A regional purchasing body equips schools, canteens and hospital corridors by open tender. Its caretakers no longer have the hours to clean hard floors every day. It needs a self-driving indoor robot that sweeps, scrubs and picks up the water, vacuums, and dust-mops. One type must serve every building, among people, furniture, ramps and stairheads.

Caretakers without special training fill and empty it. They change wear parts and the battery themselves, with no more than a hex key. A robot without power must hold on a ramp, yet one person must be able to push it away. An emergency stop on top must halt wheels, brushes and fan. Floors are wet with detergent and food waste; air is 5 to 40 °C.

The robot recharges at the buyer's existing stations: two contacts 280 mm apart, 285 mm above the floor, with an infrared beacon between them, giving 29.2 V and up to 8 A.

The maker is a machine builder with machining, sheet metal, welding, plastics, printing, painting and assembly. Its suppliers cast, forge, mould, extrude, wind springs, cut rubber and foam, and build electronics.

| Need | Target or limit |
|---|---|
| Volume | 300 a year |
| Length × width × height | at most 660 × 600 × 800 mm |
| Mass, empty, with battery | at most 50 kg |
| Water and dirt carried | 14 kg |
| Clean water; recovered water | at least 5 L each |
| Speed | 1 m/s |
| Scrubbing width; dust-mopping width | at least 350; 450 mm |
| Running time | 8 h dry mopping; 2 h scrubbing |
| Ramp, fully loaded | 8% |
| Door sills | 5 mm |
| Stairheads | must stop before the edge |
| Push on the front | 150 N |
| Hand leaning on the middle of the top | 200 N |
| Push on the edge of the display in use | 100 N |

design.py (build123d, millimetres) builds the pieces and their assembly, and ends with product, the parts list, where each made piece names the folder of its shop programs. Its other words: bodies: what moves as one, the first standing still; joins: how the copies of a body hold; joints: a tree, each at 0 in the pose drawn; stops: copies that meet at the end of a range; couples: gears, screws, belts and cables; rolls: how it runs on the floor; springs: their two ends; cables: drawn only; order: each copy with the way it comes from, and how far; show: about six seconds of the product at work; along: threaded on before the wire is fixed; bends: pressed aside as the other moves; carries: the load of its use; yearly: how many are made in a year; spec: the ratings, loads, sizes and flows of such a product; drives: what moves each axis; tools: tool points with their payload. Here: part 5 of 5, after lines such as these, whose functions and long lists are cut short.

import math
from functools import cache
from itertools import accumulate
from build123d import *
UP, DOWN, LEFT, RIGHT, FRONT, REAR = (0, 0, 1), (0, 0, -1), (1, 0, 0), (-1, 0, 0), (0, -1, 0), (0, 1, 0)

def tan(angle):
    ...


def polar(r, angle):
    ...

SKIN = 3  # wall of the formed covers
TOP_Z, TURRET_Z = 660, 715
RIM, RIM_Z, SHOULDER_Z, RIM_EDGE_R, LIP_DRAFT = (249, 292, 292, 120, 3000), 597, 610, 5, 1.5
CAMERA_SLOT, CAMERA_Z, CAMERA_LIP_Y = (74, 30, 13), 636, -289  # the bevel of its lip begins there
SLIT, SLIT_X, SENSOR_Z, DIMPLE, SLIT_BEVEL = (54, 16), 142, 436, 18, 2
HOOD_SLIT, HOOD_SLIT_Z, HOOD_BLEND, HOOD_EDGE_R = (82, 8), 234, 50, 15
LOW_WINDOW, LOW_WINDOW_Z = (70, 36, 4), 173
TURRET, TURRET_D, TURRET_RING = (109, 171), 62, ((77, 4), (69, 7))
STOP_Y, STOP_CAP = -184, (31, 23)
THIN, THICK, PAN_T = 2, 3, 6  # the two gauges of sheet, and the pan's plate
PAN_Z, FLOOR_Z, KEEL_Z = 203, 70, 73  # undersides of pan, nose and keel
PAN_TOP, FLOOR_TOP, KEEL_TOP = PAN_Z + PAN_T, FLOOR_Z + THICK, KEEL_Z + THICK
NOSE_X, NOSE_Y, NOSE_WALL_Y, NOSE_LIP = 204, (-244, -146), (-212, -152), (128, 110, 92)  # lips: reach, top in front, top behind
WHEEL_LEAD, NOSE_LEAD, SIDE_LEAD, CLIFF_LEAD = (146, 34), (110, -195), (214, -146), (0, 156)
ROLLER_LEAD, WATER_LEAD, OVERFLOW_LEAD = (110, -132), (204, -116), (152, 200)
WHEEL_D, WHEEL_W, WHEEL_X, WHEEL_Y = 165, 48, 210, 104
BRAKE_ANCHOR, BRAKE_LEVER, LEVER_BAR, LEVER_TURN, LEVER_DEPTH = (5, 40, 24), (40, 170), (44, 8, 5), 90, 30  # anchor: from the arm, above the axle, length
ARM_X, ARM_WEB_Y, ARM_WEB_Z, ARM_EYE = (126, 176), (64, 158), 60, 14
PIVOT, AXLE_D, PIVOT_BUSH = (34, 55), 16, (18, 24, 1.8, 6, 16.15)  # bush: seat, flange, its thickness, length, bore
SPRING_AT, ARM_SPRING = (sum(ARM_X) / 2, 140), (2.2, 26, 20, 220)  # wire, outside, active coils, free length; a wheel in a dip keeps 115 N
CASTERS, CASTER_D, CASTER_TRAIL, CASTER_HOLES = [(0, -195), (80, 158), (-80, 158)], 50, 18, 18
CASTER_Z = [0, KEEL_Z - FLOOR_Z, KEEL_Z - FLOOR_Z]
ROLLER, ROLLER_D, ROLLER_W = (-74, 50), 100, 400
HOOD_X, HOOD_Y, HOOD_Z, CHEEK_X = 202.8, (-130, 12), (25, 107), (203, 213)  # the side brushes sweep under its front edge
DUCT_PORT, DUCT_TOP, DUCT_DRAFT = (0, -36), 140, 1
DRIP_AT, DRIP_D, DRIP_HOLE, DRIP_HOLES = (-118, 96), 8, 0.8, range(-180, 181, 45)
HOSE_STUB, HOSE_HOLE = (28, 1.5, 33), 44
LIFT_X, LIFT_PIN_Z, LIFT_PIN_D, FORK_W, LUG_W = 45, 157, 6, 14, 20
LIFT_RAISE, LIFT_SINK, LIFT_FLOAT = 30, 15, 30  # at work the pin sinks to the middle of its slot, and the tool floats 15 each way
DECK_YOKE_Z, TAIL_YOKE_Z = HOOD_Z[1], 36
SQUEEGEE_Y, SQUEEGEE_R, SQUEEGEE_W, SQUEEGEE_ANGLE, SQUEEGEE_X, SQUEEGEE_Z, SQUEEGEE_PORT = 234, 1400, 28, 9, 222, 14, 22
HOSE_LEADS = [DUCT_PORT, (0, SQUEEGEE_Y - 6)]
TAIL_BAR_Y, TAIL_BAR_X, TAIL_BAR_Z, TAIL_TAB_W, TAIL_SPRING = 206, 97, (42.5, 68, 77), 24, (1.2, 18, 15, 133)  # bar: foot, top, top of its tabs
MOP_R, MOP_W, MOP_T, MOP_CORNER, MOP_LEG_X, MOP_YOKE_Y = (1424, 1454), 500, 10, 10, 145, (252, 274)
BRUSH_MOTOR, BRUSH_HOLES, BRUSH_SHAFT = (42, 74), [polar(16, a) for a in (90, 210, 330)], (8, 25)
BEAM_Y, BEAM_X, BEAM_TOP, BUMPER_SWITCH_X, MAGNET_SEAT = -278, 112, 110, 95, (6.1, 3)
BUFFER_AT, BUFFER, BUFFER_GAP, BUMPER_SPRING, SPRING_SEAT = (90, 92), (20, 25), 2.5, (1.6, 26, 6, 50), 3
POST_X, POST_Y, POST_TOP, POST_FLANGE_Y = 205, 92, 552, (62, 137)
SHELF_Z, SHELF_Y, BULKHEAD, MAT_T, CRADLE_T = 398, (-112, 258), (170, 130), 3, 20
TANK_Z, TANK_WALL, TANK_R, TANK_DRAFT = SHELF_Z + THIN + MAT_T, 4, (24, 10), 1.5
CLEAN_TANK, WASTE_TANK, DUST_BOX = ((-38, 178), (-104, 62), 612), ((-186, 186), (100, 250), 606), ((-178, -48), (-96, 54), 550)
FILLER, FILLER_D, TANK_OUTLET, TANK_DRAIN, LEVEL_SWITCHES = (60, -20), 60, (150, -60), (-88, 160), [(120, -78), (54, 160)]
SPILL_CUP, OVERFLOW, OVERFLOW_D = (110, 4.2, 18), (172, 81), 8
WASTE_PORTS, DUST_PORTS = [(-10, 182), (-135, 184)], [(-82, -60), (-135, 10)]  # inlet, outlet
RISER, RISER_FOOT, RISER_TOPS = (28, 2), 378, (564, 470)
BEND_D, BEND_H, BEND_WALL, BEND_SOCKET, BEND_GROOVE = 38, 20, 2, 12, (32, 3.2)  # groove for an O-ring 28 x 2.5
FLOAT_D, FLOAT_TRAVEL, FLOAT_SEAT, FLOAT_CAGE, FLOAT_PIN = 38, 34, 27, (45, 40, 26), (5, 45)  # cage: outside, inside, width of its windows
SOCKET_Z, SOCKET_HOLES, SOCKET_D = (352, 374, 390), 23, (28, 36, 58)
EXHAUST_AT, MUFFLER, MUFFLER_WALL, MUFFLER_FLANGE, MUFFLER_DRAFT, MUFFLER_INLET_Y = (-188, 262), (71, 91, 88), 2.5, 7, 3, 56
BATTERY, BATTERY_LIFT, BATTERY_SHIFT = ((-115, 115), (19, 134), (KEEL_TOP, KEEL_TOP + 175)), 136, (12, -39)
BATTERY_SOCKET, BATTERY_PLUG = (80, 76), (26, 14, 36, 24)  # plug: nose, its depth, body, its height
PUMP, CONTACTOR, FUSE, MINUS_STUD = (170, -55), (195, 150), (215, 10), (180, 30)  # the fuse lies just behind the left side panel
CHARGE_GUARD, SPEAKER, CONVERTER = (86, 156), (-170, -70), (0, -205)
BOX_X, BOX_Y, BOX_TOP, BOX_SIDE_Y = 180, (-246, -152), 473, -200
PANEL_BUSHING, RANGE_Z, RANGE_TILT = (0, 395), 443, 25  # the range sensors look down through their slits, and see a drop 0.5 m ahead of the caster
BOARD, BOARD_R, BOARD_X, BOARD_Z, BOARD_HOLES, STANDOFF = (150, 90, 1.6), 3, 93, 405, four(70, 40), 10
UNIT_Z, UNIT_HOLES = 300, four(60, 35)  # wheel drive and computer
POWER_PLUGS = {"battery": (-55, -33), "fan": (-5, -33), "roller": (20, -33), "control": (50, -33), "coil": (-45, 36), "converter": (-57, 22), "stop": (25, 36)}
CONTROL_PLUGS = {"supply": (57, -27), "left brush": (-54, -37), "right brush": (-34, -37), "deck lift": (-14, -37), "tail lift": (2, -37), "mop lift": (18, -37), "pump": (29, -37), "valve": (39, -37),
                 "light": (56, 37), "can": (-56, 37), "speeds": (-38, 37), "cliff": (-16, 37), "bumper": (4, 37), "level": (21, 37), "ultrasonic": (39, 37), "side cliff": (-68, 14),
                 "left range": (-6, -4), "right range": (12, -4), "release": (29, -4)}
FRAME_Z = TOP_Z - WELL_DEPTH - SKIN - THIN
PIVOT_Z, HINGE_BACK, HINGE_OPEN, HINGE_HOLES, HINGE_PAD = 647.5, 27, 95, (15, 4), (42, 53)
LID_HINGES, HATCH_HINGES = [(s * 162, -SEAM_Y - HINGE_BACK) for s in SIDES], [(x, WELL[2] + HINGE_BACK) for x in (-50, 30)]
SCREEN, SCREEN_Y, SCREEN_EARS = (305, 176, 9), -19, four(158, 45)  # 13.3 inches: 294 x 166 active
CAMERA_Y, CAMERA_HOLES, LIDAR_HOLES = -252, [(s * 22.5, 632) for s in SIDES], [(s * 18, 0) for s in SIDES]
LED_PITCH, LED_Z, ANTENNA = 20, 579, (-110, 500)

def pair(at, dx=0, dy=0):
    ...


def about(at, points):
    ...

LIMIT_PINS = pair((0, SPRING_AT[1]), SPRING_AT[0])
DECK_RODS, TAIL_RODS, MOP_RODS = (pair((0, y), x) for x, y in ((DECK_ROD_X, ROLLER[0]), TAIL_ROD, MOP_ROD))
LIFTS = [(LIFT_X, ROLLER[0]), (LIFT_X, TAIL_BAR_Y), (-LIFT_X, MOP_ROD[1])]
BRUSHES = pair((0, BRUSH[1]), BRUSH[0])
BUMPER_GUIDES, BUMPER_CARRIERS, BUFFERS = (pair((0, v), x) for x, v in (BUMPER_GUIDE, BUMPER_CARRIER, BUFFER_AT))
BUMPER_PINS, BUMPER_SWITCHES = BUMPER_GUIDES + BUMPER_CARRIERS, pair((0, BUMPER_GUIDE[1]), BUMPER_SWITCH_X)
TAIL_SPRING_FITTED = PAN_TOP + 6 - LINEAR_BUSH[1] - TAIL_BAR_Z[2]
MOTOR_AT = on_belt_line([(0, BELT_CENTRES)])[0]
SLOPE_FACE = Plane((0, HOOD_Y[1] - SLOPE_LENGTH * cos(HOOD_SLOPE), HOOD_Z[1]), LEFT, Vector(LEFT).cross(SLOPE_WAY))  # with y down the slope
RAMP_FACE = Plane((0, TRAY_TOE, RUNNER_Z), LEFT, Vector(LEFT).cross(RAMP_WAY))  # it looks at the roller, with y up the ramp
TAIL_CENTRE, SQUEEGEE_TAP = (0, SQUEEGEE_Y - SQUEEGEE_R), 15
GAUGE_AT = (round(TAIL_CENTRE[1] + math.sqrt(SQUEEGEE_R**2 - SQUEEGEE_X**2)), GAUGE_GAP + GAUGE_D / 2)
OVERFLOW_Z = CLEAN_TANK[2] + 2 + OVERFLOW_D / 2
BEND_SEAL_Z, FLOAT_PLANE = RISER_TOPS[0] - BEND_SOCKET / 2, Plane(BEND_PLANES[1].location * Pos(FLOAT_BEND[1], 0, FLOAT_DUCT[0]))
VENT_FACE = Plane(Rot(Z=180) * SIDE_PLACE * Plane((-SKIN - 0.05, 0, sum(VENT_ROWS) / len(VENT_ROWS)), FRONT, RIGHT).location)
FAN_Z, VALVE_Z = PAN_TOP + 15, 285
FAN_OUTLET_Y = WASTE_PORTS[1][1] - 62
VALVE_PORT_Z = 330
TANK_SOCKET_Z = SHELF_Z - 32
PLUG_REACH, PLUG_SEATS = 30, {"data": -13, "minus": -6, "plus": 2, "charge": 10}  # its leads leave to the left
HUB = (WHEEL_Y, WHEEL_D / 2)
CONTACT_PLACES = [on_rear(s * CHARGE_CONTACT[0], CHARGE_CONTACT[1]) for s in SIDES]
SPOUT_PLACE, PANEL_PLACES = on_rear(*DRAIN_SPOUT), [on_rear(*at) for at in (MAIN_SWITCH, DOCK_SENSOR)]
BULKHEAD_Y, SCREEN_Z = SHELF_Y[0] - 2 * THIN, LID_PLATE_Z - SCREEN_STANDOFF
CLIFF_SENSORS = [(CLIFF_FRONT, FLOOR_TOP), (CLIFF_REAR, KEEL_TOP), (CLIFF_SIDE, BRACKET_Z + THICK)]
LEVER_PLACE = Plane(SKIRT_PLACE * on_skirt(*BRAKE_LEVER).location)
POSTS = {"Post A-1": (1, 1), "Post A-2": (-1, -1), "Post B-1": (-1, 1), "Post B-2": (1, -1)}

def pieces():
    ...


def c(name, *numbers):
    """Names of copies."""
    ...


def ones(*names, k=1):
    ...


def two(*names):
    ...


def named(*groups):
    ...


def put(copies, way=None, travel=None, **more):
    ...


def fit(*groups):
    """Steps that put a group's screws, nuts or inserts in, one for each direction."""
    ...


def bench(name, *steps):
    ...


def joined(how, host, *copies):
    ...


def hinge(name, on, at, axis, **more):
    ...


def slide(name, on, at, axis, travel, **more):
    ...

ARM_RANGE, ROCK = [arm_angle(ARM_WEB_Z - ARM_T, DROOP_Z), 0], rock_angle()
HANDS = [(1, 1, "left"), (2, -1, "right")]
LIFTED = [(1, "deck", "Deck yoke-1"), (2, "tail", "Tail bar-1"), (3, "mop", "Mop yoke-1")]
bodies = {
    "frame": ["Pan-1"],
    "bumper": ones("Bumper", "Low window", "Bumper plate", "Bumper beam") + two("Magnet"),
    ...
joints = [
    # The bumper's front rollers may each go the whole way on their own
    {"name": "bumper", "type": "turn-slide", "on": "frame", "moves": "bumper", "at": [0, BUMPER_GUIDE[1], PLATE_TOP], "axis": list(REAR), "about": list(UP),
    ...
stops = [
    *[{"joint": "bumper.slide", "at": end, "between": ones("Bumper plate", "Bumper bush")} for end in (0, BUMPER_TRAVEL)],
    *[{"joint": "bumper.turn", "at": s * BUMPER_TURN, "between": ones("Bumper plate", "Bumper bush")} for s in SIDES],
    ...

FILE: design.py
drives = [
    {"joint": "roller", "by": ones("Roller motor", "Roller motor shaft"), "rated": 1.45, "peak": 4, "speed": 4500},
    {"joint": "lidar", "by": ones("Lidar base", "Lidar head"), "rated": 0.005, "peak": 0.01, "speed": 3600},
]
springs, wheels = [], []

for k, s, hand in HANDS:
    bodies[f"{hand} arm"] = ones("Swing arm", "Hub stator", "Hub nut", k=k) + c("Pivot bush", 2 * k - 1, 2 * k)
    bodies[f"{hand} wheel"] = ones("Hub rotor", "Tyre", k=k)
    bodies[f"{hand} brush"] = ones("Brush motor shaft", "Brush coupling", "Side brush", k=k) + c("Set screw M4", k + 1) + c("Brush magnet", k, k + 2)
    bodies[f"{hand} gauge"] = c("Gauge wheel", k)
    joints += [
        hinge(f"{hand} arm", "frame", (s * SPRING_AT[0], *PIVOT), LEFT, range=ARM_RANGE),
        hinge(f"{hand} wheel", f"{hand} arm", (s * WHEEL_X, *HUB), LEFT),
        hinge(f"{hand} brush", "frame", (*BRUSHES[k - 1], FLOOR_Z), (0, 0, -s)),
        hinge(f"{hand} gauge", "squeegee", (s * SQUEEGEE_X, *GAUGE_AT), LEFT),
    ]
    stops += [{"joint": f"{hand} arm", "at": angle, "between": [f"Swing arm-{k}", f"Stop ring-{ring}"]} for angle, ring in zip(ARM_RANGE, (k + 2, k))]
    drives += [
        {"joint": f"{hand} wheel", "by": ones("Hub stator", "Hub rotor", k=k), "rated": 4, "peak": 12, "speed": 695, "brake": True},
        {"joint": f"{hand} brush", "by": ones("Brush motor", "Brush motor shaft", k=k), "rated": 0.6, "peak": 1.5, "speed": 660},
    ]
    (x, z), seat, rod = BUFFERS[k - 1], BEAM_Y - SPRING_SEAT, TAIL_RODS[k - 1]
    springs += [
        {"copy": f"Arm spring-{k}", "from": [f"{hand} arm", [*LIMIT_PINS[k - 1], ARM_WEB_Z]], "to": ["frame", [*LIMIT_PINS[k - 1], PAN_Z - THICK]]},
        {"copy": f"Bumper spring-{k}", "from": ["bumper", [x, seat, z]], "to": ["frame", [x, NOSE_Y[0], z]]},
        {"copy": f"Tail spring-{k}", "from": ["tail", [*rod, TAIL_BAR_Z[2]]], "to": ["frame", [*rod, TAIL_BAR_Z[2] + TAIL_SPRING_FITTED]]},
    ]
    wheels.append([f"{hand} wheel", f"Tyre-{k}"])
for k, (name, (x, y), z) in enumerate(zip(("front", "left", "right"), CASTERS, CASTER_Z), 1):
    bodies |= {f"{name} swivel": c("Caster fork", k), f"{name} caster": c("Caster wheel", k)}
    joints += [hinge(f"{name} swivel", "frame", (x, y, z + 60), UP), hinge(f"{name} caster", f"{name} swivel", (x, y + CASTER_TRAIL, z + CASTER_D / 2), LEFT)]
    wheels += [[f"{name} caster", f"Caster wheel-{k}"]] * (z == 0)
for (k, name, yoke), at in zip(LIFTED, LIFTS):
    bodies[f"{name} lift"] = ones("Actuator rod", "Lift nut", k=k) + named(f"{name} pin")
    joints[:0] = [slide(f"{name} lift", "frame", (*at, PAN_Z), UP, LIFT_RAISE, range=[-LIFT_SINK, LIFT_RAISE]), slide(name, f"{name} lift", (*at, LIFT_PIN_Z), UP, LIFT_FLOAT, holds_by="load")]
    drives.append({"joint": f"{name} lift", "by": ones("Actuator", "Actuator rod", k=k), "rated": 200, "peak": 300, "speed": 10})
    stops += [{"joint": name, "at": end, "between": [yoke, *named(f"{name} pin")]} for end in (0, LIFT_FLOAT)]

joins = [
    *joined("glue", "Rim-1", "Light band-1", "Camera window-1", two("Lid pad")),
    *joined("glue", "Light band-1", "Light strip-1", "LED strip-1"),
    *joined("glue", "Turret ring-1", "Turret cover-1", "Turret panel-1"),
    *joined("glue", "Bumper-1", "Bumper plate-1", "Bumper beam-1", "Low window-1"),  # methacrylate
    *joined("glue", "Bumper plate-1", "Bumper beam-1", two("Magnet")),
    *joined("glue", "Screen lid-1", "Lid plate-1", "Catch strike-1"),
    *joined("glue", "Hood-1", c("Tray magnet", 1, 2, 3, 4)),
    *joined("magnet", "Debris tray-1", c("Tray magnet", 1, 2, 3, 4)),
    *joined("glue", "Debris tray-1", "Hood flap-1"),
    ["Catch magnet-1", "Idler cheek-1", "glue"], ["Catch magnet-2", "Tray handle-1", "glue"], [*two("Catch magnet"), "magnet"],
    *joined("glue", "Hood-1", ones("Suction duct", "Hood lip")),  # polyurethane sealant
    ["Side seal-1", "Drive cheek-1", "glue"], ["Side seal-2", "Idler cheek-1", "glue"],
    *[join for k in (1, 2) for join in (
        [f"Brush magnet-{k}", f"Brush coupling-{k}", "glue"], [f"Brush magnet-{k + 2}", f"Side brush-{k}", "glue"], [*c("Brush magnet", k, k + 2), "magnet"])],
    *joined("glue", "Side panel-2", "Muffler-1"),  # methacrylate, in an unbroken bead
    *joined("glue", "Tank mat-1", "Shelf-1", "Tank cradle-1"),
    *joined("glue", "Shelf-1", "Antenna-1"),
    *joined("glue", "Mop plate-1", "Mop pad-1"),  # hook-and-loop tape
    *joined("glue", "Battery strap-1", "Battery pad-1"),
    *joined("glue", "Drive cheek-1", "Drip bar-1"),
    *joined("glue", "Waste lid-1", "Waste gasket-1"),
    *joined("glue", "Dust lid-1", "Dust gasket-1"),
    *joined("weld", "Tail yoke-1", "Hose stub-1"),  # TIG
    *joined("weld", "Waste tank-1", two("Long riser"), "Drain stub-1"),  # hot air, with HDPE rod
    *joined("weld", "Dust box-1", two("Short riser"), "Dust handle-1"),
    *joined("weld", "Clean tank-1", "Spill cup-1"),
    *joined("rests", "Tank mat-1", ones("Clean tank", "Waste tank", "Dust box")),
    ["Waste gasket-1", "Waste tank-1", "press"], ["Dust gasket-1", "Dust box-1", "press"],  # pushed in by hand
    *joined("snap", "Pan-1", two("Hose grommet"), named("pan grommets")),
    *joined("snap", "Electronics panel-1", named("panel grommet")),
    *joined("snap", "Shelf-1", "Tank socket-1", named("shelf grommet")),
    ["Battery plug-1", "Battery-1", "press"],  # its latch is left undrawn
    ["Drain grommet-1", "Rear shell-1", "snap"], ["Drain valve-1", "Drain grommet-1", "press"],
    *joined("press", "Clean tank-1", ones("Filler cap", "Empty switch", "Tank outlet")),
    *joined("press", "Waste tank-1", "Full switch-1"),
    *[join for k, name in enumerate(("Basket", "Float cage"), 1) for join in joined("press", f"Bend seal-{k}", f"{name}-1", f"Long riser-{k}")],
    ["Float pin-1", "Float cage-1", "press"], ["Dust filter-1", "Short riser-2", "press"],
    *joined("press", "Suction fan-1", "Air valve-1", c("Fan mount", 1, 2, 3)),  # a rubber cuff and barbed studs
    *joined("press", "Drip bar-1", ones("Drip elbow", "Drip plug")),
    *joined("press", "Tail bar-1", "Squeegee bush-1"),
    *joined("press", "Swing arm-1", c("Pivot bush", 1, 2)),
    *joined("press", "Swing arm-2", c("Pivot bush", 3, 4)),
    ["Bearing outer-1", "Drive cheek-1", "press"], ["Bearing outer-2", "Idler cheek-1", "press"],
    ["Bearing inner-1", "Drive dog-1", "press"], ["Bearing inner-2", "Idler stub-1", "press"],
    *joined("press", "Electronics panel-1", named("panel nuts", "standoffs")),
    *[join for name in ("Keel", "Nose", "Hood", "Shelf", "Top frame") for join in joined("press", f"{name}-1", named(f"{name.lower()} nuts"))],
    *[join for name in POSTS for join in joined("press", name, named(f"{name} nuts"))],
    *joined("press", "Mop plate-1", two("Mop standoff")),
    # The knurled inserts are melted in
    *joined("press", "Front panel-1", named("front panel inserts")),
    *joined("press", "Turret panel-1", named("turret panel inserts")),
    *joined("press", "Screen lid-1", named("lid inserts")),
    *joined("press", "Lid plate-1", named("lid plate inserts")),
    *joined("press", "Hatch-1", named("hatch inserts")),
    *joined("press", "Tray handle-1", named("tray inserts")),
    *joined("snap", "Pivot axle-1", two("Axle clip")),
    *[[f"Stop ring-{k}", f"Limit pin-{k}", "glue"] for k in (1, 2)],
]


def caster(k):
    return ones("Caster plate", "Caster fork", "Caster wheel", k=k)


def through_rear(plane, copies, inward=False):
    return put(copies, plane.z_dir * (-1 if inward else 1), 45)


order = [
    put("Pan-1"), *fit("pan grommets"), put(two("Hose grommet"), UP, 10),
    bench("keel", put("Keel-1"), *fit("keel nuts"), put(caster(2), DOWN, 20), put(caster(3), DOWN, 20), *fit("keel casters"), put(c("Cliff sensor", 3, 4), UP, 20), *fit("rear cliff")),
    put("@keel", DOWN, 40), *fit("keel"),
    bench("nose", put("Nose-1"), *fit("nose nuts"), put(caster(1), DOWN, 20), *fit("nose casters"), put(two("Cliff sensor", "Bumper switch"), UP, 20), *fit("front cliff", "bumper switches"),
          *[put(ones("Brush motor", "Brush motor shaft", k=k), path=[[0, 0, 30], [-s * 40, 0, 0], [0, 0, 130]]) for k, s, _ in HANDS], *fit("brush motors"),
          put(two("Brush coupling"), DOWN, 25), put(two("Brush magnet"), DOWN, 10), put(c("Set screw M4", 2, 3), LEFT, 12),
          put(two("Bumper buffer") + c("Low sensor"), FRONT, 20), *fit("low sensor"),
          bench("bumper", put("Bumper-1"), put("Low window-1", FRONT, 10), bench("plate", put("Bumper plate-1"), put(two("Magnet") + c("Bumper beam"), UP, 10)), put("@plate", REAR, 200), put(two("Bumper spring"), REAR, 150)),
          put("@bumper", FRONT, 200), put(c("Bumper bush", 1, 2, 3, 4), DOWN, 50), put(c("Bumper pin", 1, 2, 3, 4), DOWN, 60), *fit("bumper nuts")),
    put("@nose", DOWN, 40), *fit("nose"),
    put(two("Cliff bracket"), DOWN, 190), *fit("cliff brackets"), put(c("Cliff sensor", 5, 6), path=[[0, 0, 5], [0, 40, 0]]), *fit("side cliff"),
    put(two("Limit pin"), DOWN, 30), *fit("limit pins"), put(two("Stop ring"), DOWN, 40), put(two("Arm spring"), DOWN, 180),
    *[step for k, s, hand in HANDS for step in (
        bench(f"{hand} arm", put(f"Swing arm-{k}"), put(c("Pivot bush", 2 * k - 1), (-s, 0, 0), 10), put(c("Pivot bush", 2 * k), (s, 0, 0), 10)), put(f"@{hand} arm", DOWN, 120))],
    put("Pivot axle-1", LEFT, 400), put(two("Axle clip"), DOWN, 25),
    put(c("Stop ring", 3, 4), DOWN, 40), put(two("Stop washer"), DOWN, 40), *fit("droop stops"),
    *[step for k, s, _ in HANDS for step in (put(ones("Hub stator", "Hub rotor", "Tyre", k=k), (s, 0, 0), 100), put(f"Hub nut-{k}", path=[[-s * 21, 0, 0], [0, 0, 100], [s * 150, 0, 0]]))],
    put(c("Linear bushing", 1, 2, 3, 4, 5, 6), UP, 60), *fit("linear bushings washers"), *fit("linear bushings"),
    *[put(ones("Actuator", "Actuator rod", k=k), UP, 90) for k, _, _ in LIFTED], *fit("actuators washers"), *fit("actuators"),
    bench("deck", put("Deck yoke-1"),
          bench("hood", put("Hood-1"), *fit("hood nuts"), put(c("Tray magnet", 1, 2, 3, 4), REAR, 10), put("Suction duct-1", SLOPE_FACE.z_dir, 30), put("Hood lip-1", DOWN, 15)),
          put("@hood", DOWN, 40), put(two("Deck rod"), UP, 10), *fit("deck rods"),
          bench("drive end", put("Drive cheek-1"), put("Side seal-1", RIGHT, 10), put(ones("Bearing outer", "Bearing inner"), RIGHT, 12), put("Drive dog-1", RIGHT, 40),
                put(ones("Roller motor", "Roller motor shaft"), RIGHT, 40), put(ones("Motor pulley", "Roller pulley"), LEFT, 30), put(ones("Set screw M4", "Set screw M5"), UP, 14),
                put("Belt-1", in_place="wound"),  # endless; it is slipped on with the motor drawn in along its slots
                *fit("roller motor"), put("Belt guard-1", LEFT, 30), *fit("guard")),
          put("@drive end", LEFT, 120), *fit("drive cheek"), put("Drip bar-1", RIGHT, 450), put("Drip elbow-1", LEFT, 30), put("Drip plug-1", RIGHT, 12)),
    put("@deck", DOWN, 220), put(named("deck pin"), path=[[0, -34, 0], [0, 0, 12], [-330, 0, 0]]), put("Lift nut-1", path=[[0, 24, 0], [0, 0, 12], [-330, 0, 0]]),
    bench("mop yoke", put("Mop yoke-1"), put(c("Deck rod", 3, 4), UP, 10), *fit("mop rods"),
          bench("mop", put("Mop plate-1"), put(two("Mop standoff"), DOWN, 30), put("Mop pad-1", DOWN, 10)), put("@mop", DOWN, 40), *fit("mop knobs")),
    put("@mop yoke", DOWN, 220), put(named("mop pin"), REAR, 50), put("Lift nut-3", FRONT, 12),
    bench("tail", put("Tail bar-1"), put("Squeegee bush-1", FRONT, 10), put(two("Tail rod"), UP, 10), *fit("tail rods"), put(two("Tail spring"), UP, 160),
          bench("tail yoke", put("Tail yoke-1"), put("Hose stub-1", UP, 10), put(named("squeegee nut"), UP, 30)), put("@tail yoke", DOWN, 60), put("Squeegee pin-1", FRONT, 30),
          bench("squeegee", put("Squeegee body-1"), put("Front blade-1", FRONT, 10), put("Rear blade-1", REAR, 10), put("Front clamp strip-1", FRONT, 10), put("Rear clamp strip-1", REAR, 10), *fit("blades"),
                *[put(ones("Gauge stud", "Gauge wheel", k=k), (s, 0, 0), 15) for k, s, _ in HANDS]),
          put("@squeegee", DOWN, 20), *fit("squeegee knobs")),
    put("@tail", DOWN, 240), put(named("tail pin"), REAR, 80), put("Lift nut-2", path=[[0, -12, 0], [-22, 0, 0], [0, 130, 0]]),
    bench("skirt", put("Skirt-1"), through_rear(LEVER_PLACE, ones("Release case", "Release lever")), through_rear(LEVER_PLACE, "Switch nut-4", True)), put("@skirt", REAR, 420), *fit("skirt"),
    put("Roller brush-1", RIGHT, 480),
    bench("idler end", put("Idler cheek-1"), put("Catch magnet-1", RIGHT, 10), put("Side seal-2", LEFT, 10), put(ones("Bearing outer", "Bearing inner", k=2), LEFT, 12), put("Idler stub-1", LEFT, 16)),
    put("@idler end", RIGHT, 100), *fit("idler knobs"),
    bench("tray", put("Debris tray-1"), put("Hood flap-1", RAMP_FACE.z_dir, 10),
          bench("tray handle", put("Tray handle-1"), *fit("tray inserts"), put("Catch magnet-2", LEFT, 15)), put("@tray handle", RIGHT, 10), *fit("tray handle")),
    put("@tray", RIGHT, 480),
    *[step for k, _, hand in HANDS for step in (bench(f"{hand} brush", put(f"Side brush-{k}"), put(f"Brush magnet-{k + 2}", UP, 20)), put(f"@{hand} brush", DOWN, 15))],
    *[step for name in POSTS for step in (bench(name.lower(), put(name), *fit(f"{name} nuts")), put(f"@{name.lower()}", UP, 20))], *fit("posts"),
    put(ones("Pump", "Contactor", "Main fuse", "Minus stud", "Charge guard", "Converter", "Speaker"), UP, 30), *fit("units"),
    put(c("Fan mount", 1, 2, 3), UP, 10), put("Suction fan-1", UP, 130), put("Air valve-1", UP, 60),
    bench("electronics", put("Electronics panel-1"), *fit("panel nuts", "panel grommet"), put(named("standoffs"), FRONT, 14),
          put(two("Range sensor") + ones("Ultrasonic sensor", "Line laser"), FRONT, 10), *fit("panel sensors"),
          put(ones("Wheel drive", "Computer"), REAR, 75), *fit("panel units"), put(ones("Power board", "Control board"), REAR, 75), *fit("boards")),
    put("@electronics", UP, 30), *fit("panel"),
    bench("shelf", put("Shelf-1"), *fit("shelf nuts"), *fit("shelf grommet"), put("Tank socket-1", UP, 40),
          put(c("Socket seal", 1, 2, 3, 4), DOWN, 10), put(c("Hose socket", 1, 2, 3, 4), DOWN, 10), *fit("sockets"), put("Tank mat-1", UP, 40), put("Tank cradle-1", UP, 40), put("Antenna-1", FRONT, 10)),
    put("@shelf", UP, 220), *fit("shelf"),
    bench("waste tank", put("Waste tank-1"), put(two("Long riser") + c("Drain stub"), DOWN, 170), put("Full switch-1", UP, 105)),
    put("@waste tank", UP, 60),
    bench("float", put("Float cage-1"), put("Bend seal-2", DOWN, 15), put("Float ball-1", DOWN, 60), put("Float pin-1", FLOAT_PLANE.y_dir, 50)),
    put("@float", path=[[0, 0, BEND_SOCKET + 1], [4, -2.5, 0], [0, 0, 110]]),
    bench("basket", put("Basket-1"), put("Bend seal-1", DOWN, 15)), put("@basket", UP, 170),
    bench("waste lid", put("Waste lid-1"), put("Waste gasket-1", DOWN, 15), *fit("waste knob")), put("@waste lid", UP, 15),
    # To change the battery, these steps are undone through the open screen lid: dust box, clean tank, cover, plug and strap
    put("Battery-1", path=[[0, 0, BATTERY_LIFT], [BATTERY_SHIFT[0], 0, 0], [0, BATTERY_SHIFT[1], 0], [0, 0, TANK_Z + CRADLE_T + 3 - KEEL_TOP - BATTERY_LIFT], [0, BATTERY_SHIFT[1], 0], [0, 0, 300]]),
    bench("strap", put("Battery strap-1"), put("Battery pad-1", DOWN, 10)), put("@strap", UP, 230), *fit("strap washers"), *fit("strap"),
    put("Battery plug-1", UP, 20), put("Battery cover-1", path=[[0, 0, 60], [0, -45, 0], [0, 0, 260]]), *fit("cover knobs"),
    bench("clean tank", put("Clean tank-1"), put("Spill cup-1", UP, 10), put("Tank outlet-1", DOWN, 30), put(ones("Filler cap", "Empty switch"), UP, 200)), put("@clean tank", UP, 60),
    bench("dust box", put("Dust box-1"), put(two("Short riser"), DOWN, 80), put("Dust handle-1", UP, 50), put("Dust filter-1", UP, 140),
          bench("dust lid", put("Dust lid-1"), put("Dust gasket-1", DOWN, 15), *fit("dust knob")), put("@dust lid", path=[[0, 0, 14], [-80, 0, 0]])),
    put("@dust box", UP, 60),
    bench("rear shell", put("Rear shell-1"), *[through_rear(p, name) for p, name in zip((*PANEL_PLACES, SPOUT_PLACE, SPOUT_PLACE), ones("Main switch", "Dock sensor", "Drain grommet", "Drain valve"))],
          *[through_rear(p, f"Switch nut-{k}", True) for k, p in enumerate(PANEL_PLACES, 2)],
          *[through_rear(p, f"{name}-{k}", name != "Charge contact") for k, p in enumerate(CONTACT_PLACES, 1) for name in ("Charge contact", "Contact washer", "Contact nut", "Contact lug", "Lug nut")]),
    put("@rear shell", REAR, 200), *fit("rear shell"),
    bench("top", put("Top frame-1"), *fit("top frame nuts"), put("Depth camera-1", FRONT, 10), *fit("camera"),
          *[put(ones(f"{name} base", f"{name} arm", k=k), DOWN, 20) for name in ("Hinge", "Hatch hinge") for k in (1, 2)], put(ones("Magnetic catch", "Push latch"), DOWN, 12), *fit("hinges"), put(ones("Lidar base", "Lidar head"), UP, 10), *fit("lidar"),
          bench("rim", put("Rim-1"), put("Camera window-1", REAR, 20), put(two("Lid pad"), UP, 10),
                bench("band", put("Light band-1"), put("Light strip-1", FRONT, 20), put("LED strip-1", REAR, 40)), put("@band", DOWN, 20)),
          put("@rim", UP, 120),
          bench("front panel", put("Front panel-1"), *fit("front panel inserts"), put(ones("Stop switch", "Stop button"), UP, 55), put("Switch nut-1", DOWN, 50)), put("@front panel", UP, 60),
          bench("turret", put("Turret panel-1"), *fit("turret panel inserts"), put("Turret ring-1", UP, 10), put("Turret cover-1", UP, 10)), put("@turret", UP, 70), *fit("panels"),
          bench("lid", put("Screen lid-1"), *fit("lid inserts"), put("Catch strike-1", DOWN, 10), bench("lid plate", put("Lid plate-1"), *fit("lid plate inserts")), put("@lid plate", DOWN, 10),
                *fit("screen standoffs"), put("Touch screen-1", DOWN, 10), *fit("screen")),
          put("@lid", UP, 25), *fit("lid"), put(ones("Left stay", "Right stay"), DOWN, 40), *fit("stays"),
          bench("hatch", put("Hatch-1"), *fit("hatch inserts")), put("@hatch", UP, 15), *fit("hatch")),
    put("@top", UP, 140), *fit("top frame"),
    # All leads are plugged in now; plugs and fuses are reached again behind the front shell and the splash cover
    put("Splash cover-1", LEFT, 450), *fit("splash cover"), put("Front shell-1", FRONT, 200), *fit("front shell"),
    put("Side panel-1", LEFT, 20), bench("right panel", put("Side panel-2"), put("Muffler-1", VENT_FACE.z_dir, 10)), put("@right panel", RIGHT, 110), *fit("side panels"),
]

# ---------------------------------------------------------------- cables and hoses
# Rails:
#   BATTERY  25.6 V, 50 A: battery's plug -> main fuse -> main switch -> contactor's first stud -> power board (logic fuse 7.5 A). All returns meet on the minus stud.
#   WHEELS   25.6 V, 30 A: contactor's second stud -> wheel drive.
#   DRIVES   25.6 V, 20 A: relay on the power board -> its fuses: fan 15 A, roller 10 A, control board 7.5 A.
#            One contact of the stop button feeds the coils of contactor and relay (0.25 A), the other lies in their return, so either cuts every motor.
#            The return ends in a MOSFET of the control board, which reads button and DRIVES, and switches on again only when that is asked for on the screen.
#   12 V, 8 A: converter on the pan, fed from the logic fuse -> computer, which feeds screen, camera, lidar, line laser, low and dock sensor by USB (39 W in all).
#   5 V, 1 A: converter on the control board, fed from the logic fuse -> its sensors; 3.3 V, 0.1 A from a regulator behind it.
#   CHARGE   29.2 V, 8 A: rear contacts -> charge guard (its diode keeps the bare contacts dead) -> the charge contact of the battery's plug.
# Loads, with driver or input and cable:
#   hub motors, their encoders and brakes: wheel drive (2 x 30 A peak, 2 brake outputs), "hub" cables; the brakes close when its supply is cut.
#   brake release: two Bowden cables; its sensor tells the control board, which then keeps the drives off; "release" cable.
#   fan, roller motor: their own drivers; "fan" and "roller" cables, set and read by the "speeds" cables.
#   brush motors, lift actuators: one DRV8870 each on the control board, limited to 1.4 and 0.8 A; a shunt shows a jammed brush; cables of their names.
#   pump, air valve, LED strip: one MOSFET each on the control board; "pump", "valve" and "light" cables.
#   cliff, bumper, level and ultrasonic sensors: inputs of the control board; "cliff", "side cliff", "bumper", "level" and "ultrasonic" cables.
#   range sensors: one UART of the control board each; four-core "left range" and "right range" cables.
#   speaker, antenna: sockets of the computer.
#   battery, control board, computer and wheel drive talk over the "can" cables.
# Each cable ends in a plug or lug, and each hose in a cuff with a clip; these are left undrawn
SAME = None  # a coordinate that a corner keeps from the one before
RED, WATER, GREY = "red plastic", "clear", "grey plastic"
BOARD_FACE, UNIT_FOOT, COMPUTER_FACE = BOX_Y[0] + STANDOFF + BOARD[2], UNIT_Z - 48.5, BOX_Y[0] + THIN + 34
LANES, TRUNK_Y, ATTIC_Z = (-203, -195, -187, -180, -168, -160), -140, 630  # down the electronics box (the last two behind the USB plugs), start of the trunks on the pan, under the top frame


def lead(d, *corners, finish="black rubber", radius=3.2):
    """A cable along straight runs, with bends of so many diameters' radius. A body's name holds the corners that follow it."""
    body, points = "frame", []
    for corner in corners:
        if isinstance(corner, str):
            body = corner
        else:
            points.append((body, Vector(*(tuple(points[-1][1])[k] if v is SAME else v for k, v in enumerate(corner)))))
    ways = [(b - a).normalized() for (_, a), (_, b) in zip(points, points[1:])]
    through = [(*points[0], ways[0])]
    for (body, point), before, after in zip(points[1:], ways, ways[1:]):
        reach = radius * d * tan(before.get_angle(after) / 2)
        through += [(body, point - before * reach, before), (body, point + after * reach, after)]
    through.append((*points[-1], ways[-1]))
    return {"d": d, "finish": finish, "through": [[body, [round(v, 2) for v in point], [round(v, 4) for v in way]] for body, point, way in through]}


def plug(name, lane, dx=0):
    """From a board's plug to a lane."""
    side, (x, z) = (1, POWER_PLUGS[name]) if name in POWER_PLUGS else (-1, CONTROL_PLUGS[name])
    return [(side * BOARD_X - x + dx, y, BOARD_Z + z) for y in (BOARD_FACE, LANES[lane])]


def port(x, lane, z=330):
    """From a socket on the computer's face to a lane."""
    return [(x, y, z) for y in (COMPUTER_FACE, LANES[lane])]


def under_unit(x):
    return [(x, BOX_Y[0] + 18, UNIT_FOOT)]


def trunk(x, z):
    """Down, out under the splash cover and into a trunk."""
    return [(SAME, SAME, z), (x, TRUNK_Y, SAME)]


def onto(at, z, run):
    """Over to a point, and down onto it."""
    return [(*at, run), (SAME, SAME, z)]


def to_top(seat, low, z):
    """Out at the open right side of the box, and up; the low bend sheds drips."""
    return [(SAME, SAME, low), (-BOX_X - 16 - 6 * (seat % 2), -168 - 6 * (seat // 2), SAME), (SAME, SAME, z)]


def into_nose(side, seat, z):
    x, y = polar(4, 90 * seat + 45)
    return [(SAME, SAME, 262), (side * NOSE_LEAD[0] + x, NOSE_LEAD[1] + y, 228), (SAME, SAME, z)]


def through_panel(seat):
    x, z = polar(4, 90 * seat + 45)
    return [(PANEL_BUSHING[0] + x, SAME, PANEL_BUSHING[1] + z), (SAME, BOX_Y[0] - 16, SAME)]


def behind(plane, depths, dz=0):
    return [plane.origin - plane.z_dir * depth + Vector(0, 0, dz) for depth in depths]


def hose(*ends):
    """A suction hose through these places; it runs upward where no other way is given."""
    return {"d": 31, "finish": GREY, "through": [[body, list(point), list(way[0] if way else UP)] for body, point, *way in ends]}


def supply_cables():
    pin = {name: (BATTERY_SOCKET[0] + PLUG_REACH, BATTERY_SOCKET[1] + dy, BATTERY[2][1] + BATTERY_PLUG[3] / 2) for name, dy in PLUG_SEATS.items()}
    (fuse_in, fuse_out), fuse_z = pair(FUSE, dy=15), PAN_TOP + 28
    guard_in, guard_out = pair(CHARGE_GUARD, 15)
    (live, switched), stud_z = pair(CONTACTOR, dy=12), PAN_TOP + 62
    converter_in, converter_out = pair((CONVERTER[0], CONVERTER[1] + 16), 23)
    switch, (minus_x, minus_y), lug_z = PANEL_PLACES[0], MINUS_STUD, fuse_z - 4
    return [
        lead(6, pin["plus"], (165, SAME, SAME), *onto(fuse_in, fuse_z, SAME), finish=RED),
        lead(6, pin["minus"], (150, SAME, SAME), *onto(MINUS_STUD, fuse_z, SAME)),
        lead(6, *behind(switch, (36, 66), -5), (160, 190, SAME), (196, 120, SAME), (SAME, 40, SAME), *onto(fuse_out, fuse_z, SAME), finish=RED),
        lead(6, *behind(switch, (36, 100), 5), *onto(live, stud_z, SAME), finish=RED),
        lead(6, *under_unit(148), *trunk(131, 220), (SAME, 85, SAME), (170, 105, 235), (SAME, 108, 295), *onto(switched, stud_z, SAME), finish=RED),
        lead(6, *under_unit(160), *trunk(139, 220), (SAME, -14, SAME), (minus_x, -10, lug_z), (SAME, minus_y - 4, SAME)),
        lead(5, *plug("battery", 2, 3.6), *trunk(142, 244), (SAME, 100, SAME), (SAME, live[1], stud_z - 4), (live[0] - 4, SAME, SAME), finish=RED),
        lead(5, *plug("battery", 1, -3.6), *trunk(125, 237), (SAME, -60, SAME), (155, minus_y, SAME), (minus_x - 4, SAME, lug_z)),
        lead(4, *behind(CONTACT_PLACES[0], (16, 32)), (SAME, SAME, 315), *onto(guard_in, fuse_z, SAME), finish=RED),
        lead(4, pin["charge"], (130, SAME, SAME), (SAME, 140, SAME), *onto(guard_out, fuse_z, SAME), finish=RED),
        lead(4, *behind(CONTACT_PLACES[1], (16, 32)), (SAME, SAME, 362), (-100, 272, SAME), (120, SAME, SAME), (186, 230, SAME), (SAME, 115, SAME), (minus_x, 70, lug_z), (SAME, minus_y + 4, SAME)),
        lead(3, *plug("coil", 3), *trunk(132, 246), (SAME, CONTACTOR[1], 236), (CONTACTOR[0] - 22, SAME, SAME)),
        lead(5, *plug("stop", 3), *to_top(0, 354, 560), (0, STOP_Y, SAME), (SAME, SAME, TOP_Z - 50)),
        lead(4, *plug("converter", 2), (SAME, SAME, 222), (*converter_in, SAME)),
        lead(4, (*converter_out, 222), (-50, SAME, SAME), (SAME, LANES[4], 260), *port(-50, 4, 290)[::-1]),
        lead(6, *plug("control", 1), *plug("supply", 1)[::-1]),
        lead(3, *plug("can", 1, -2), *port(-45, 1)[::-1]),
        lead(3, *port(-24, 1, 315), (24, SAME, SAME), (SAME, COMPUTER_FACE - 3, SAME)),
        lead(3, *plug("can", 2, 2), (SAME, SAME, 251), (-20, -165, SAME), (110, SAME, SAME), (133, TRUNK_Y, SAME), (SAME, -60, SAME), (SAME, 0, pin["data"][2]), (SAME, pin["data"][1], SAME), pin["data"]),
    ]


def motor_cables():
    fan, motor_end, actuator_top = WASTE_PORTS[1], CHEEK_X[0] - 100, PAN_TOP + 145
    out = [
        lead(5, *plug("fan", 1), (SAME, SAME, 228), (60, -150, SAME), (-126, -120, SAME), (SAME, 100, SAME), (fan[0], 115, 235), (SAME, fan[1] - 46, SAME)),
        lead(3, *plug("speeds", 3, -2), *trunk(-132, 236), (SAME, 100, SAME), (SAME, fan[1] - 46, 243)),
        lead(3, *plug("deck lift", 1), *trunk(0, 240), (LIFT_X, -110, SAME), (SAME, SAME, 374), *onto(LIFTS[0], actuator_top, SAME)),
        lead(3, *plug("tail lift", 1), *trunk(-123, 243), (SAME, 136, SAME), (-70, 142, SAME), (LIFT_X, SAME, SAME), (SAME, 165, 374), *onto(LIFTS[1], actuator_top, SAME)),
        lead(3, *plug("mop lift", 1), *trunk(-127, 243), (SAME, 131, SAME), (-116, 138, 247), (-LIFT_X, SAME, SAME), (SAME, 190, 374), *onto(LIFTS[2], actuator_top, SAME)),
        lead(3, *plug("pump", 2), *trunk(-60, 243), (PUMP[0], -110, 222), (SAME, PUMP[1] - 23, SAME)),
        lead(3, *plug("valve", 1), *trunk(-141, 243), (SAME, 0, SAME), (-160, 80, VALVE_Z + 17), (SAME, fan[1] - 62, SAME)),
    ]
    for d, start, shift in ((5, plug("roller", 1), 2.5), (3, plug("speeds", 3, 2), -3)):
        out.append(lead(d, *start, (SAME, SAME, 238), (ROLLER_LEAD[0] + shift, ROLLER_LEAD[1], SAME), (SAME, SAME, 180), (65 + shift, -110, 152), "deck", (65 + shift, MOTOR_AT[0] - shift, MOTOR_AT[1]), (motor_end, SAME, SAME)))
    for k, s, hand in HANDS:
        x, y = s * WHEEL_LEAD[0], WHEEL_LEAD[1]
        out += [
            lead(6, *under_unit(80 + 50 * s), (SAME, SAME, 229), (SAME, -165, SAME), (s * 139, -125, SAME), (SAME, -40, SAME), *onto((x, y), 190, SAME), f"{hand} arm", (s * 134, 40, HUB[1]), (SAME, HUB[0], SAME), (s * (ARM_X[1] - 22), SAME, SAME)),
            lead(4, *plug(f"{hand} brush", k), *into_nose(s, 0, 175), *onto(BRUSHES[k - 1], FLOOR_TOP + BRUSH_MOTOR[1], SAME)),
        ]
    return out


def screen_cable():
    """On the lid it follows a gooseneck round the pivot, so the loose bight below hardly changes its length."""
    x, y, z = -LID_HINGES[0][0] - 13, LID_HINGES[0][1], SCREEN_Z - SCREEN[2] / 2
    bow = [(x, *about((y, PIVOT_Z), [polar(r, angle)])[0]) for r, angle in ((62, -125), (35, -90), (35, -50))]
    return lead(4, *port(-60, 4), *to_top(1, 300, 520), (-40, -160, 540), (SAME, -130, 570), "screen lid", *bow, (x, y + 53, z), (-SCREEN[0] / 2, SAME, SAME))


def sensor_cables():
    out = [
        screen_cable(),
        lead(4, *port(-75, 4), *to_top(6, 295, 570), (-70, CAMERA_Y - 12, 600), (SAME, SAME, CAMERA_Z), (-44, SAME, SAME)),
        lead(3, *port(-90, 4), *to_top(3, 305, ANTENNA[1]), (-165, BULKHEAD_Y - 7, SAME), (ANTENNA[0] - 24, SAME, SAME)),
        lead(3, *plug("light", 0), *to_top(7, 400, LED_Z), (-80, -240, SAME), (SAME, 2 * SKIN + 4 - RIM[1], SAME)),
        lead(4, *port(-105, 5), *to_top(2, 290, 540), (POST_X + 11, -172, SAME), (SAME, SAME, 620), (SAME, TURRET[1], SAME), (*TURRET, SAME), (SAME, SAME, FRAME_Z + THIN)),
        lead(3, *plug("level", 1, 2), *to_top(4, 405, 530), (LEVEL_SWITCHES[0][0], -150, SAME), (SAME, -130, ATTIC_Z), *onto(LEVEL_SWITCHES[0], CLEAN_TANK[2] + 6, SAME)),
        lead(3, *plug("level", 2, -2), *to_top(5, 410, 524), (POST_X + 17, -178, SAME), (SAME, SAME, ATTIC_Z - 3), (SAME, 166, SAME), *onto(LEVEL_SWITCHES[1], WASTE_TANK[2] + 6, SAME)),
        lead(3, *plug("ultrasonic", 3), *through_panel(3), (0, SAME, 410), (SAME, SAME, SENSOR_Z - 13)),
        lead(4, *port(-120, 4), (SAME, SAME, 360), (0, -190, SAME), *through_panel(2), (SAME, SAME, HOOD_SLIT_Z + 8)),
        lead(4, *port(-135, 4), *into_nose(-1, 3, LOW_WINDOW_Z), (-80, NOSE_Y[0] - 14, SAME), (-33, SAME, SAME)),
        lead(4, *port(-150, 4), *trunk(-120, 220), (SAME, 140, SAME), (-25, SAME, SAME), (SAME, 175, 232), (22, 185, 250), (SAME, 243, 285), *behind(PANEL_PLACES[1], (30,))),
        lead(3, *under_unit(-160), *trunk(SPEAKER[0], 218), (SAME, SPEAKER[1] - 24, SAME)),
        lead(3, *plug("release", 2), *trunk(-128, 220), (SAME, 132, SAME), (-118, 144, SAME), *onto((CLIFF_LEAD[0], CLIFF_LEAD[1] + 4), 165, 231), (26, 185, SAME), (SAME, 225, SAME), *behind(LEVER_PLACE, (LEVER_DEPTH + 12, LEVER_DEPTH))),
    ]
    for k, s, hand in HANDS:
        front, rear, side = ((*sensors[k - 1], z + 12) for sensors, z in CLIFF_SENSORS)
        out += [
            lead(3, *plug(f"{hand} range", k), *through_panel(k - 1), (s * 80, SAME, RANGE_Z), (s * (SLIT_X - 28), SAME, SAME)),
            lead(3, *plug("bumper", k + 1, 2 * s), *into_nose(s, 2, 140), *onto(BUMPER_SWITCHES[k - 1], FLOOR_TOP + 17, SAME)),
            lead(3, *plug("cliff", k + 1, 2 * s), *into_nose(s, 1, 125), *onto(front[:2], front[2], SAME)),
            lead(3, *plug("cliff", k + 1, 6 * s), *trunk(-134 + 2 * s, 220), (SAME, 128, SAME), (-120, 140, SAME), *onto((CLIFF_LEAD[0] + 3 * s, CLIFF_LEAD[1]), 130, 226), *onto(rear[:2], rear[2], 108)),
            lead(3, *plug("side cliff", k + 1), (SAME, SAME, 243), (s * 160, -170, SAME), *onto((s * SIDE_LEAD[0], SIDE_LEAD[1]), 110, SAME), *onto(side[:2], side[2], 75)),
        ]
    return out


def brake_cables():
    (out, up, length), seat = BRAKE_ANCHOR, behind(LEVER_PLACE, (18,))[0]
    return [lead(5, f"{hand} arm", (s * (ARM_X[1] + out), WHEEL_Y + length / 2, HUB[1] + up), (SAME, WHEEL_Y + length + 12, SAME), "frame", (SAME, seat.Y - 2, seat.Z), seat - LEVER_PLACE.x_dir * (11 * s), radius=10) for _, s, hand in HANDS]

def hoses():
    (outlet, inlet), port_z, socket = pair(PUMP, 12), PAN_TOP + 64, SOCKET_Z[0]
    return [
        hose(("deck", (*DUCT_PORT, DUCT_TOP)), ("frame", (*HOSE_LEADS[0], PAN_Z)), ("frame", (*DUST_PORTS[0], socket))),
        hose(("squeegee", (0, SQUEEGEE_Y, TAIL_YOKE_Z + HOSE_STUB[2])), ("frame", (*HOSE_LEADS[1], PAN_Z)), ("frame", (*WASTE_PORTS[0], socket))),
        *[hose(("frame", (*at, VALVE_PORT_Z)), ("frame", (*at, socket))) for at in (WASTE_PORTS[1], DUST_PORTS[1])],
        hose(*[("frame", (EXHAUST_AT[0], y, EXHAUST_AT[1]), FRONT) for y in (FAN_OUTLET_Y, MUFFLER_INLET_Y)]),
        hose(("frame", (*TANK_DRAIN, RISER_FOOT), DOWN), ("frame", tuple(behind(SPOUT_PLACE, (42,))[0]), SPOUT_PLACE.z_dir)),  # it stretches to 0.6 m
        lead(6, (*TANK_OUTLET, TANK_SOCKET_Z), (SAME, SAME, 340), *onto(inlet, port_z, 300), finish=WATER),
        lead(6, (*outlet, port_z), (SAME, SAME, 295), (SAME, -110, SAME), *onto(WATER_LEAD, 185, 250), "deck", (CHEEK_X[1] + 12, DRIP_AT[0], 135), (SAME, SAME, DRIP_AT[1] + 16), finish=WATER),
        lead(OVERFLOW_D, (FILLER[0], FILLER[1] + SPILL_CUP[0] / 2 - SPILL_CUP[1], OVERFLOW_Z), (SAME, OVERFLOW[1], SAME), *onto(OVERFLOW, 370, SAME), (OVERFLOW_LEAD[0] - 12, 150, 310), *onto(OVERFLOW_LEAD, 30, 270), finish=WATER),
    ]


cables = supply_cables() + motor_cables() + sensor_cables() + brake_cables() + hoses()

PAYLOAD = 14  # kg, with both tanks, the dust box and the tray full


def working(*tools):
    """Lift and float of each tool: these lie on the floor, the others are raised."""
    return {joint: value for _, name, _ in LIFTED for joint, value in zip((f"{name} lift", name), (-LIFT_SINK, LIFT_SINK) if name in tools else (LIFT_RAISE, 0))}


product = {
    "name": "Four-mode floor cleaning robot",
    "yearly": 300,
    "pieces": pieces(),
    "bodies": bodies,
    "joins": joins,
    "joints": joints,
    "stops": stops,
    "drives": drives,
    "couples": [{"follows": "roller rotor", "drive": "roller", "between": ones("Motor pulley", "Roller pulley"), "belt": "Belt-1"}],
    "springs": springs,
    "bends": [[f"Bumper buffer-{k}", "Bumper beam-1"] for k, _, _ in HANDS],
    "rolls": {"along": list(FRONT), "wheels": wheels, "driven_by": "left wheel"},  # both wheels drive, and steer by their difference
    "cables": cables,
    "order": order,
    "carries": [{"on": ["Shelf-1"], "newtons": 10 * PAYLOAD}],
    "tools": [
        {"on": "Shelf-1", "at": [0, 60, SHELF_Z + 100], "payload_kg": PAYLOAD},
        {"on": "Hood-1", "at": [0, *ROLLER], "payload_kg": 0.5},  # water in the roller
        {"on": "Mop plate-1", "at": [0, TAIL_CENTRE[1] + sum(MOP_R) / 2, MOP_T], "payload_kg": 0.5},  # and in the mop
    ],
    "show": [
        {"move": {"screen lid": 90, **working(), "lidar": 360}, "seconds": 1},
        {"move": {"screen lid": 0, **working("deck", "tail"), "lidar": 720}, "seconds": 1},
        {"light": True, "seconds": 0.2},
        {"move": {"left wheel": 400, "right wheel": 400, "roller": 2160, "left brush": 720, "right brush": 720, "lidar": 1800}, "seconds": 2.2, "steady": True},
        {"move": {**working("mop"), "lidar": 2160}, "seconds": 0.7},
        {"move": {"left wheel": 620, "right wheel": 620, "lidar": 2700}, "seconds": 1.2, "steady": True},
        {"move": {"hatch": 90, **working()}, "seconds": 0.8},
    ],
    "spec": {
        "size": [595, 540, 715], "grams": 50000, "volts": 25.6, "watts": 125, "run_hours": 8,
        "loads": [{"on": "Bumper-1", "newtons": 150, "way": list(REAR)}, {"on": "Deck yoke-1", "newtons": 60, "way": list(DOWN)}, {"on": "Tail yoke-1", "newtons": 42, "way": list(DOWN)},
                  {"on": "Screen lid-1", "newtons": 200, "way": list(DOWN)}, {"joint": "screen lid", "newtons": 100}],
        "flows": [{"of": "air", "bar": 0.08, "in": [*inlet, SOCKET_Z[0] + 3], "out": [*outlet, SOCKET_Z[0] + 3], "bore": 3, **valve}  # bore: that of the filter's slots
                  for (inlet, outlet), valve in ((WASTE_PORTS, {"open": {"float": 0}, "shut": {"float": FLOAT_TRAVEL}}), (DUST_PORTS, {}))],
    },
}
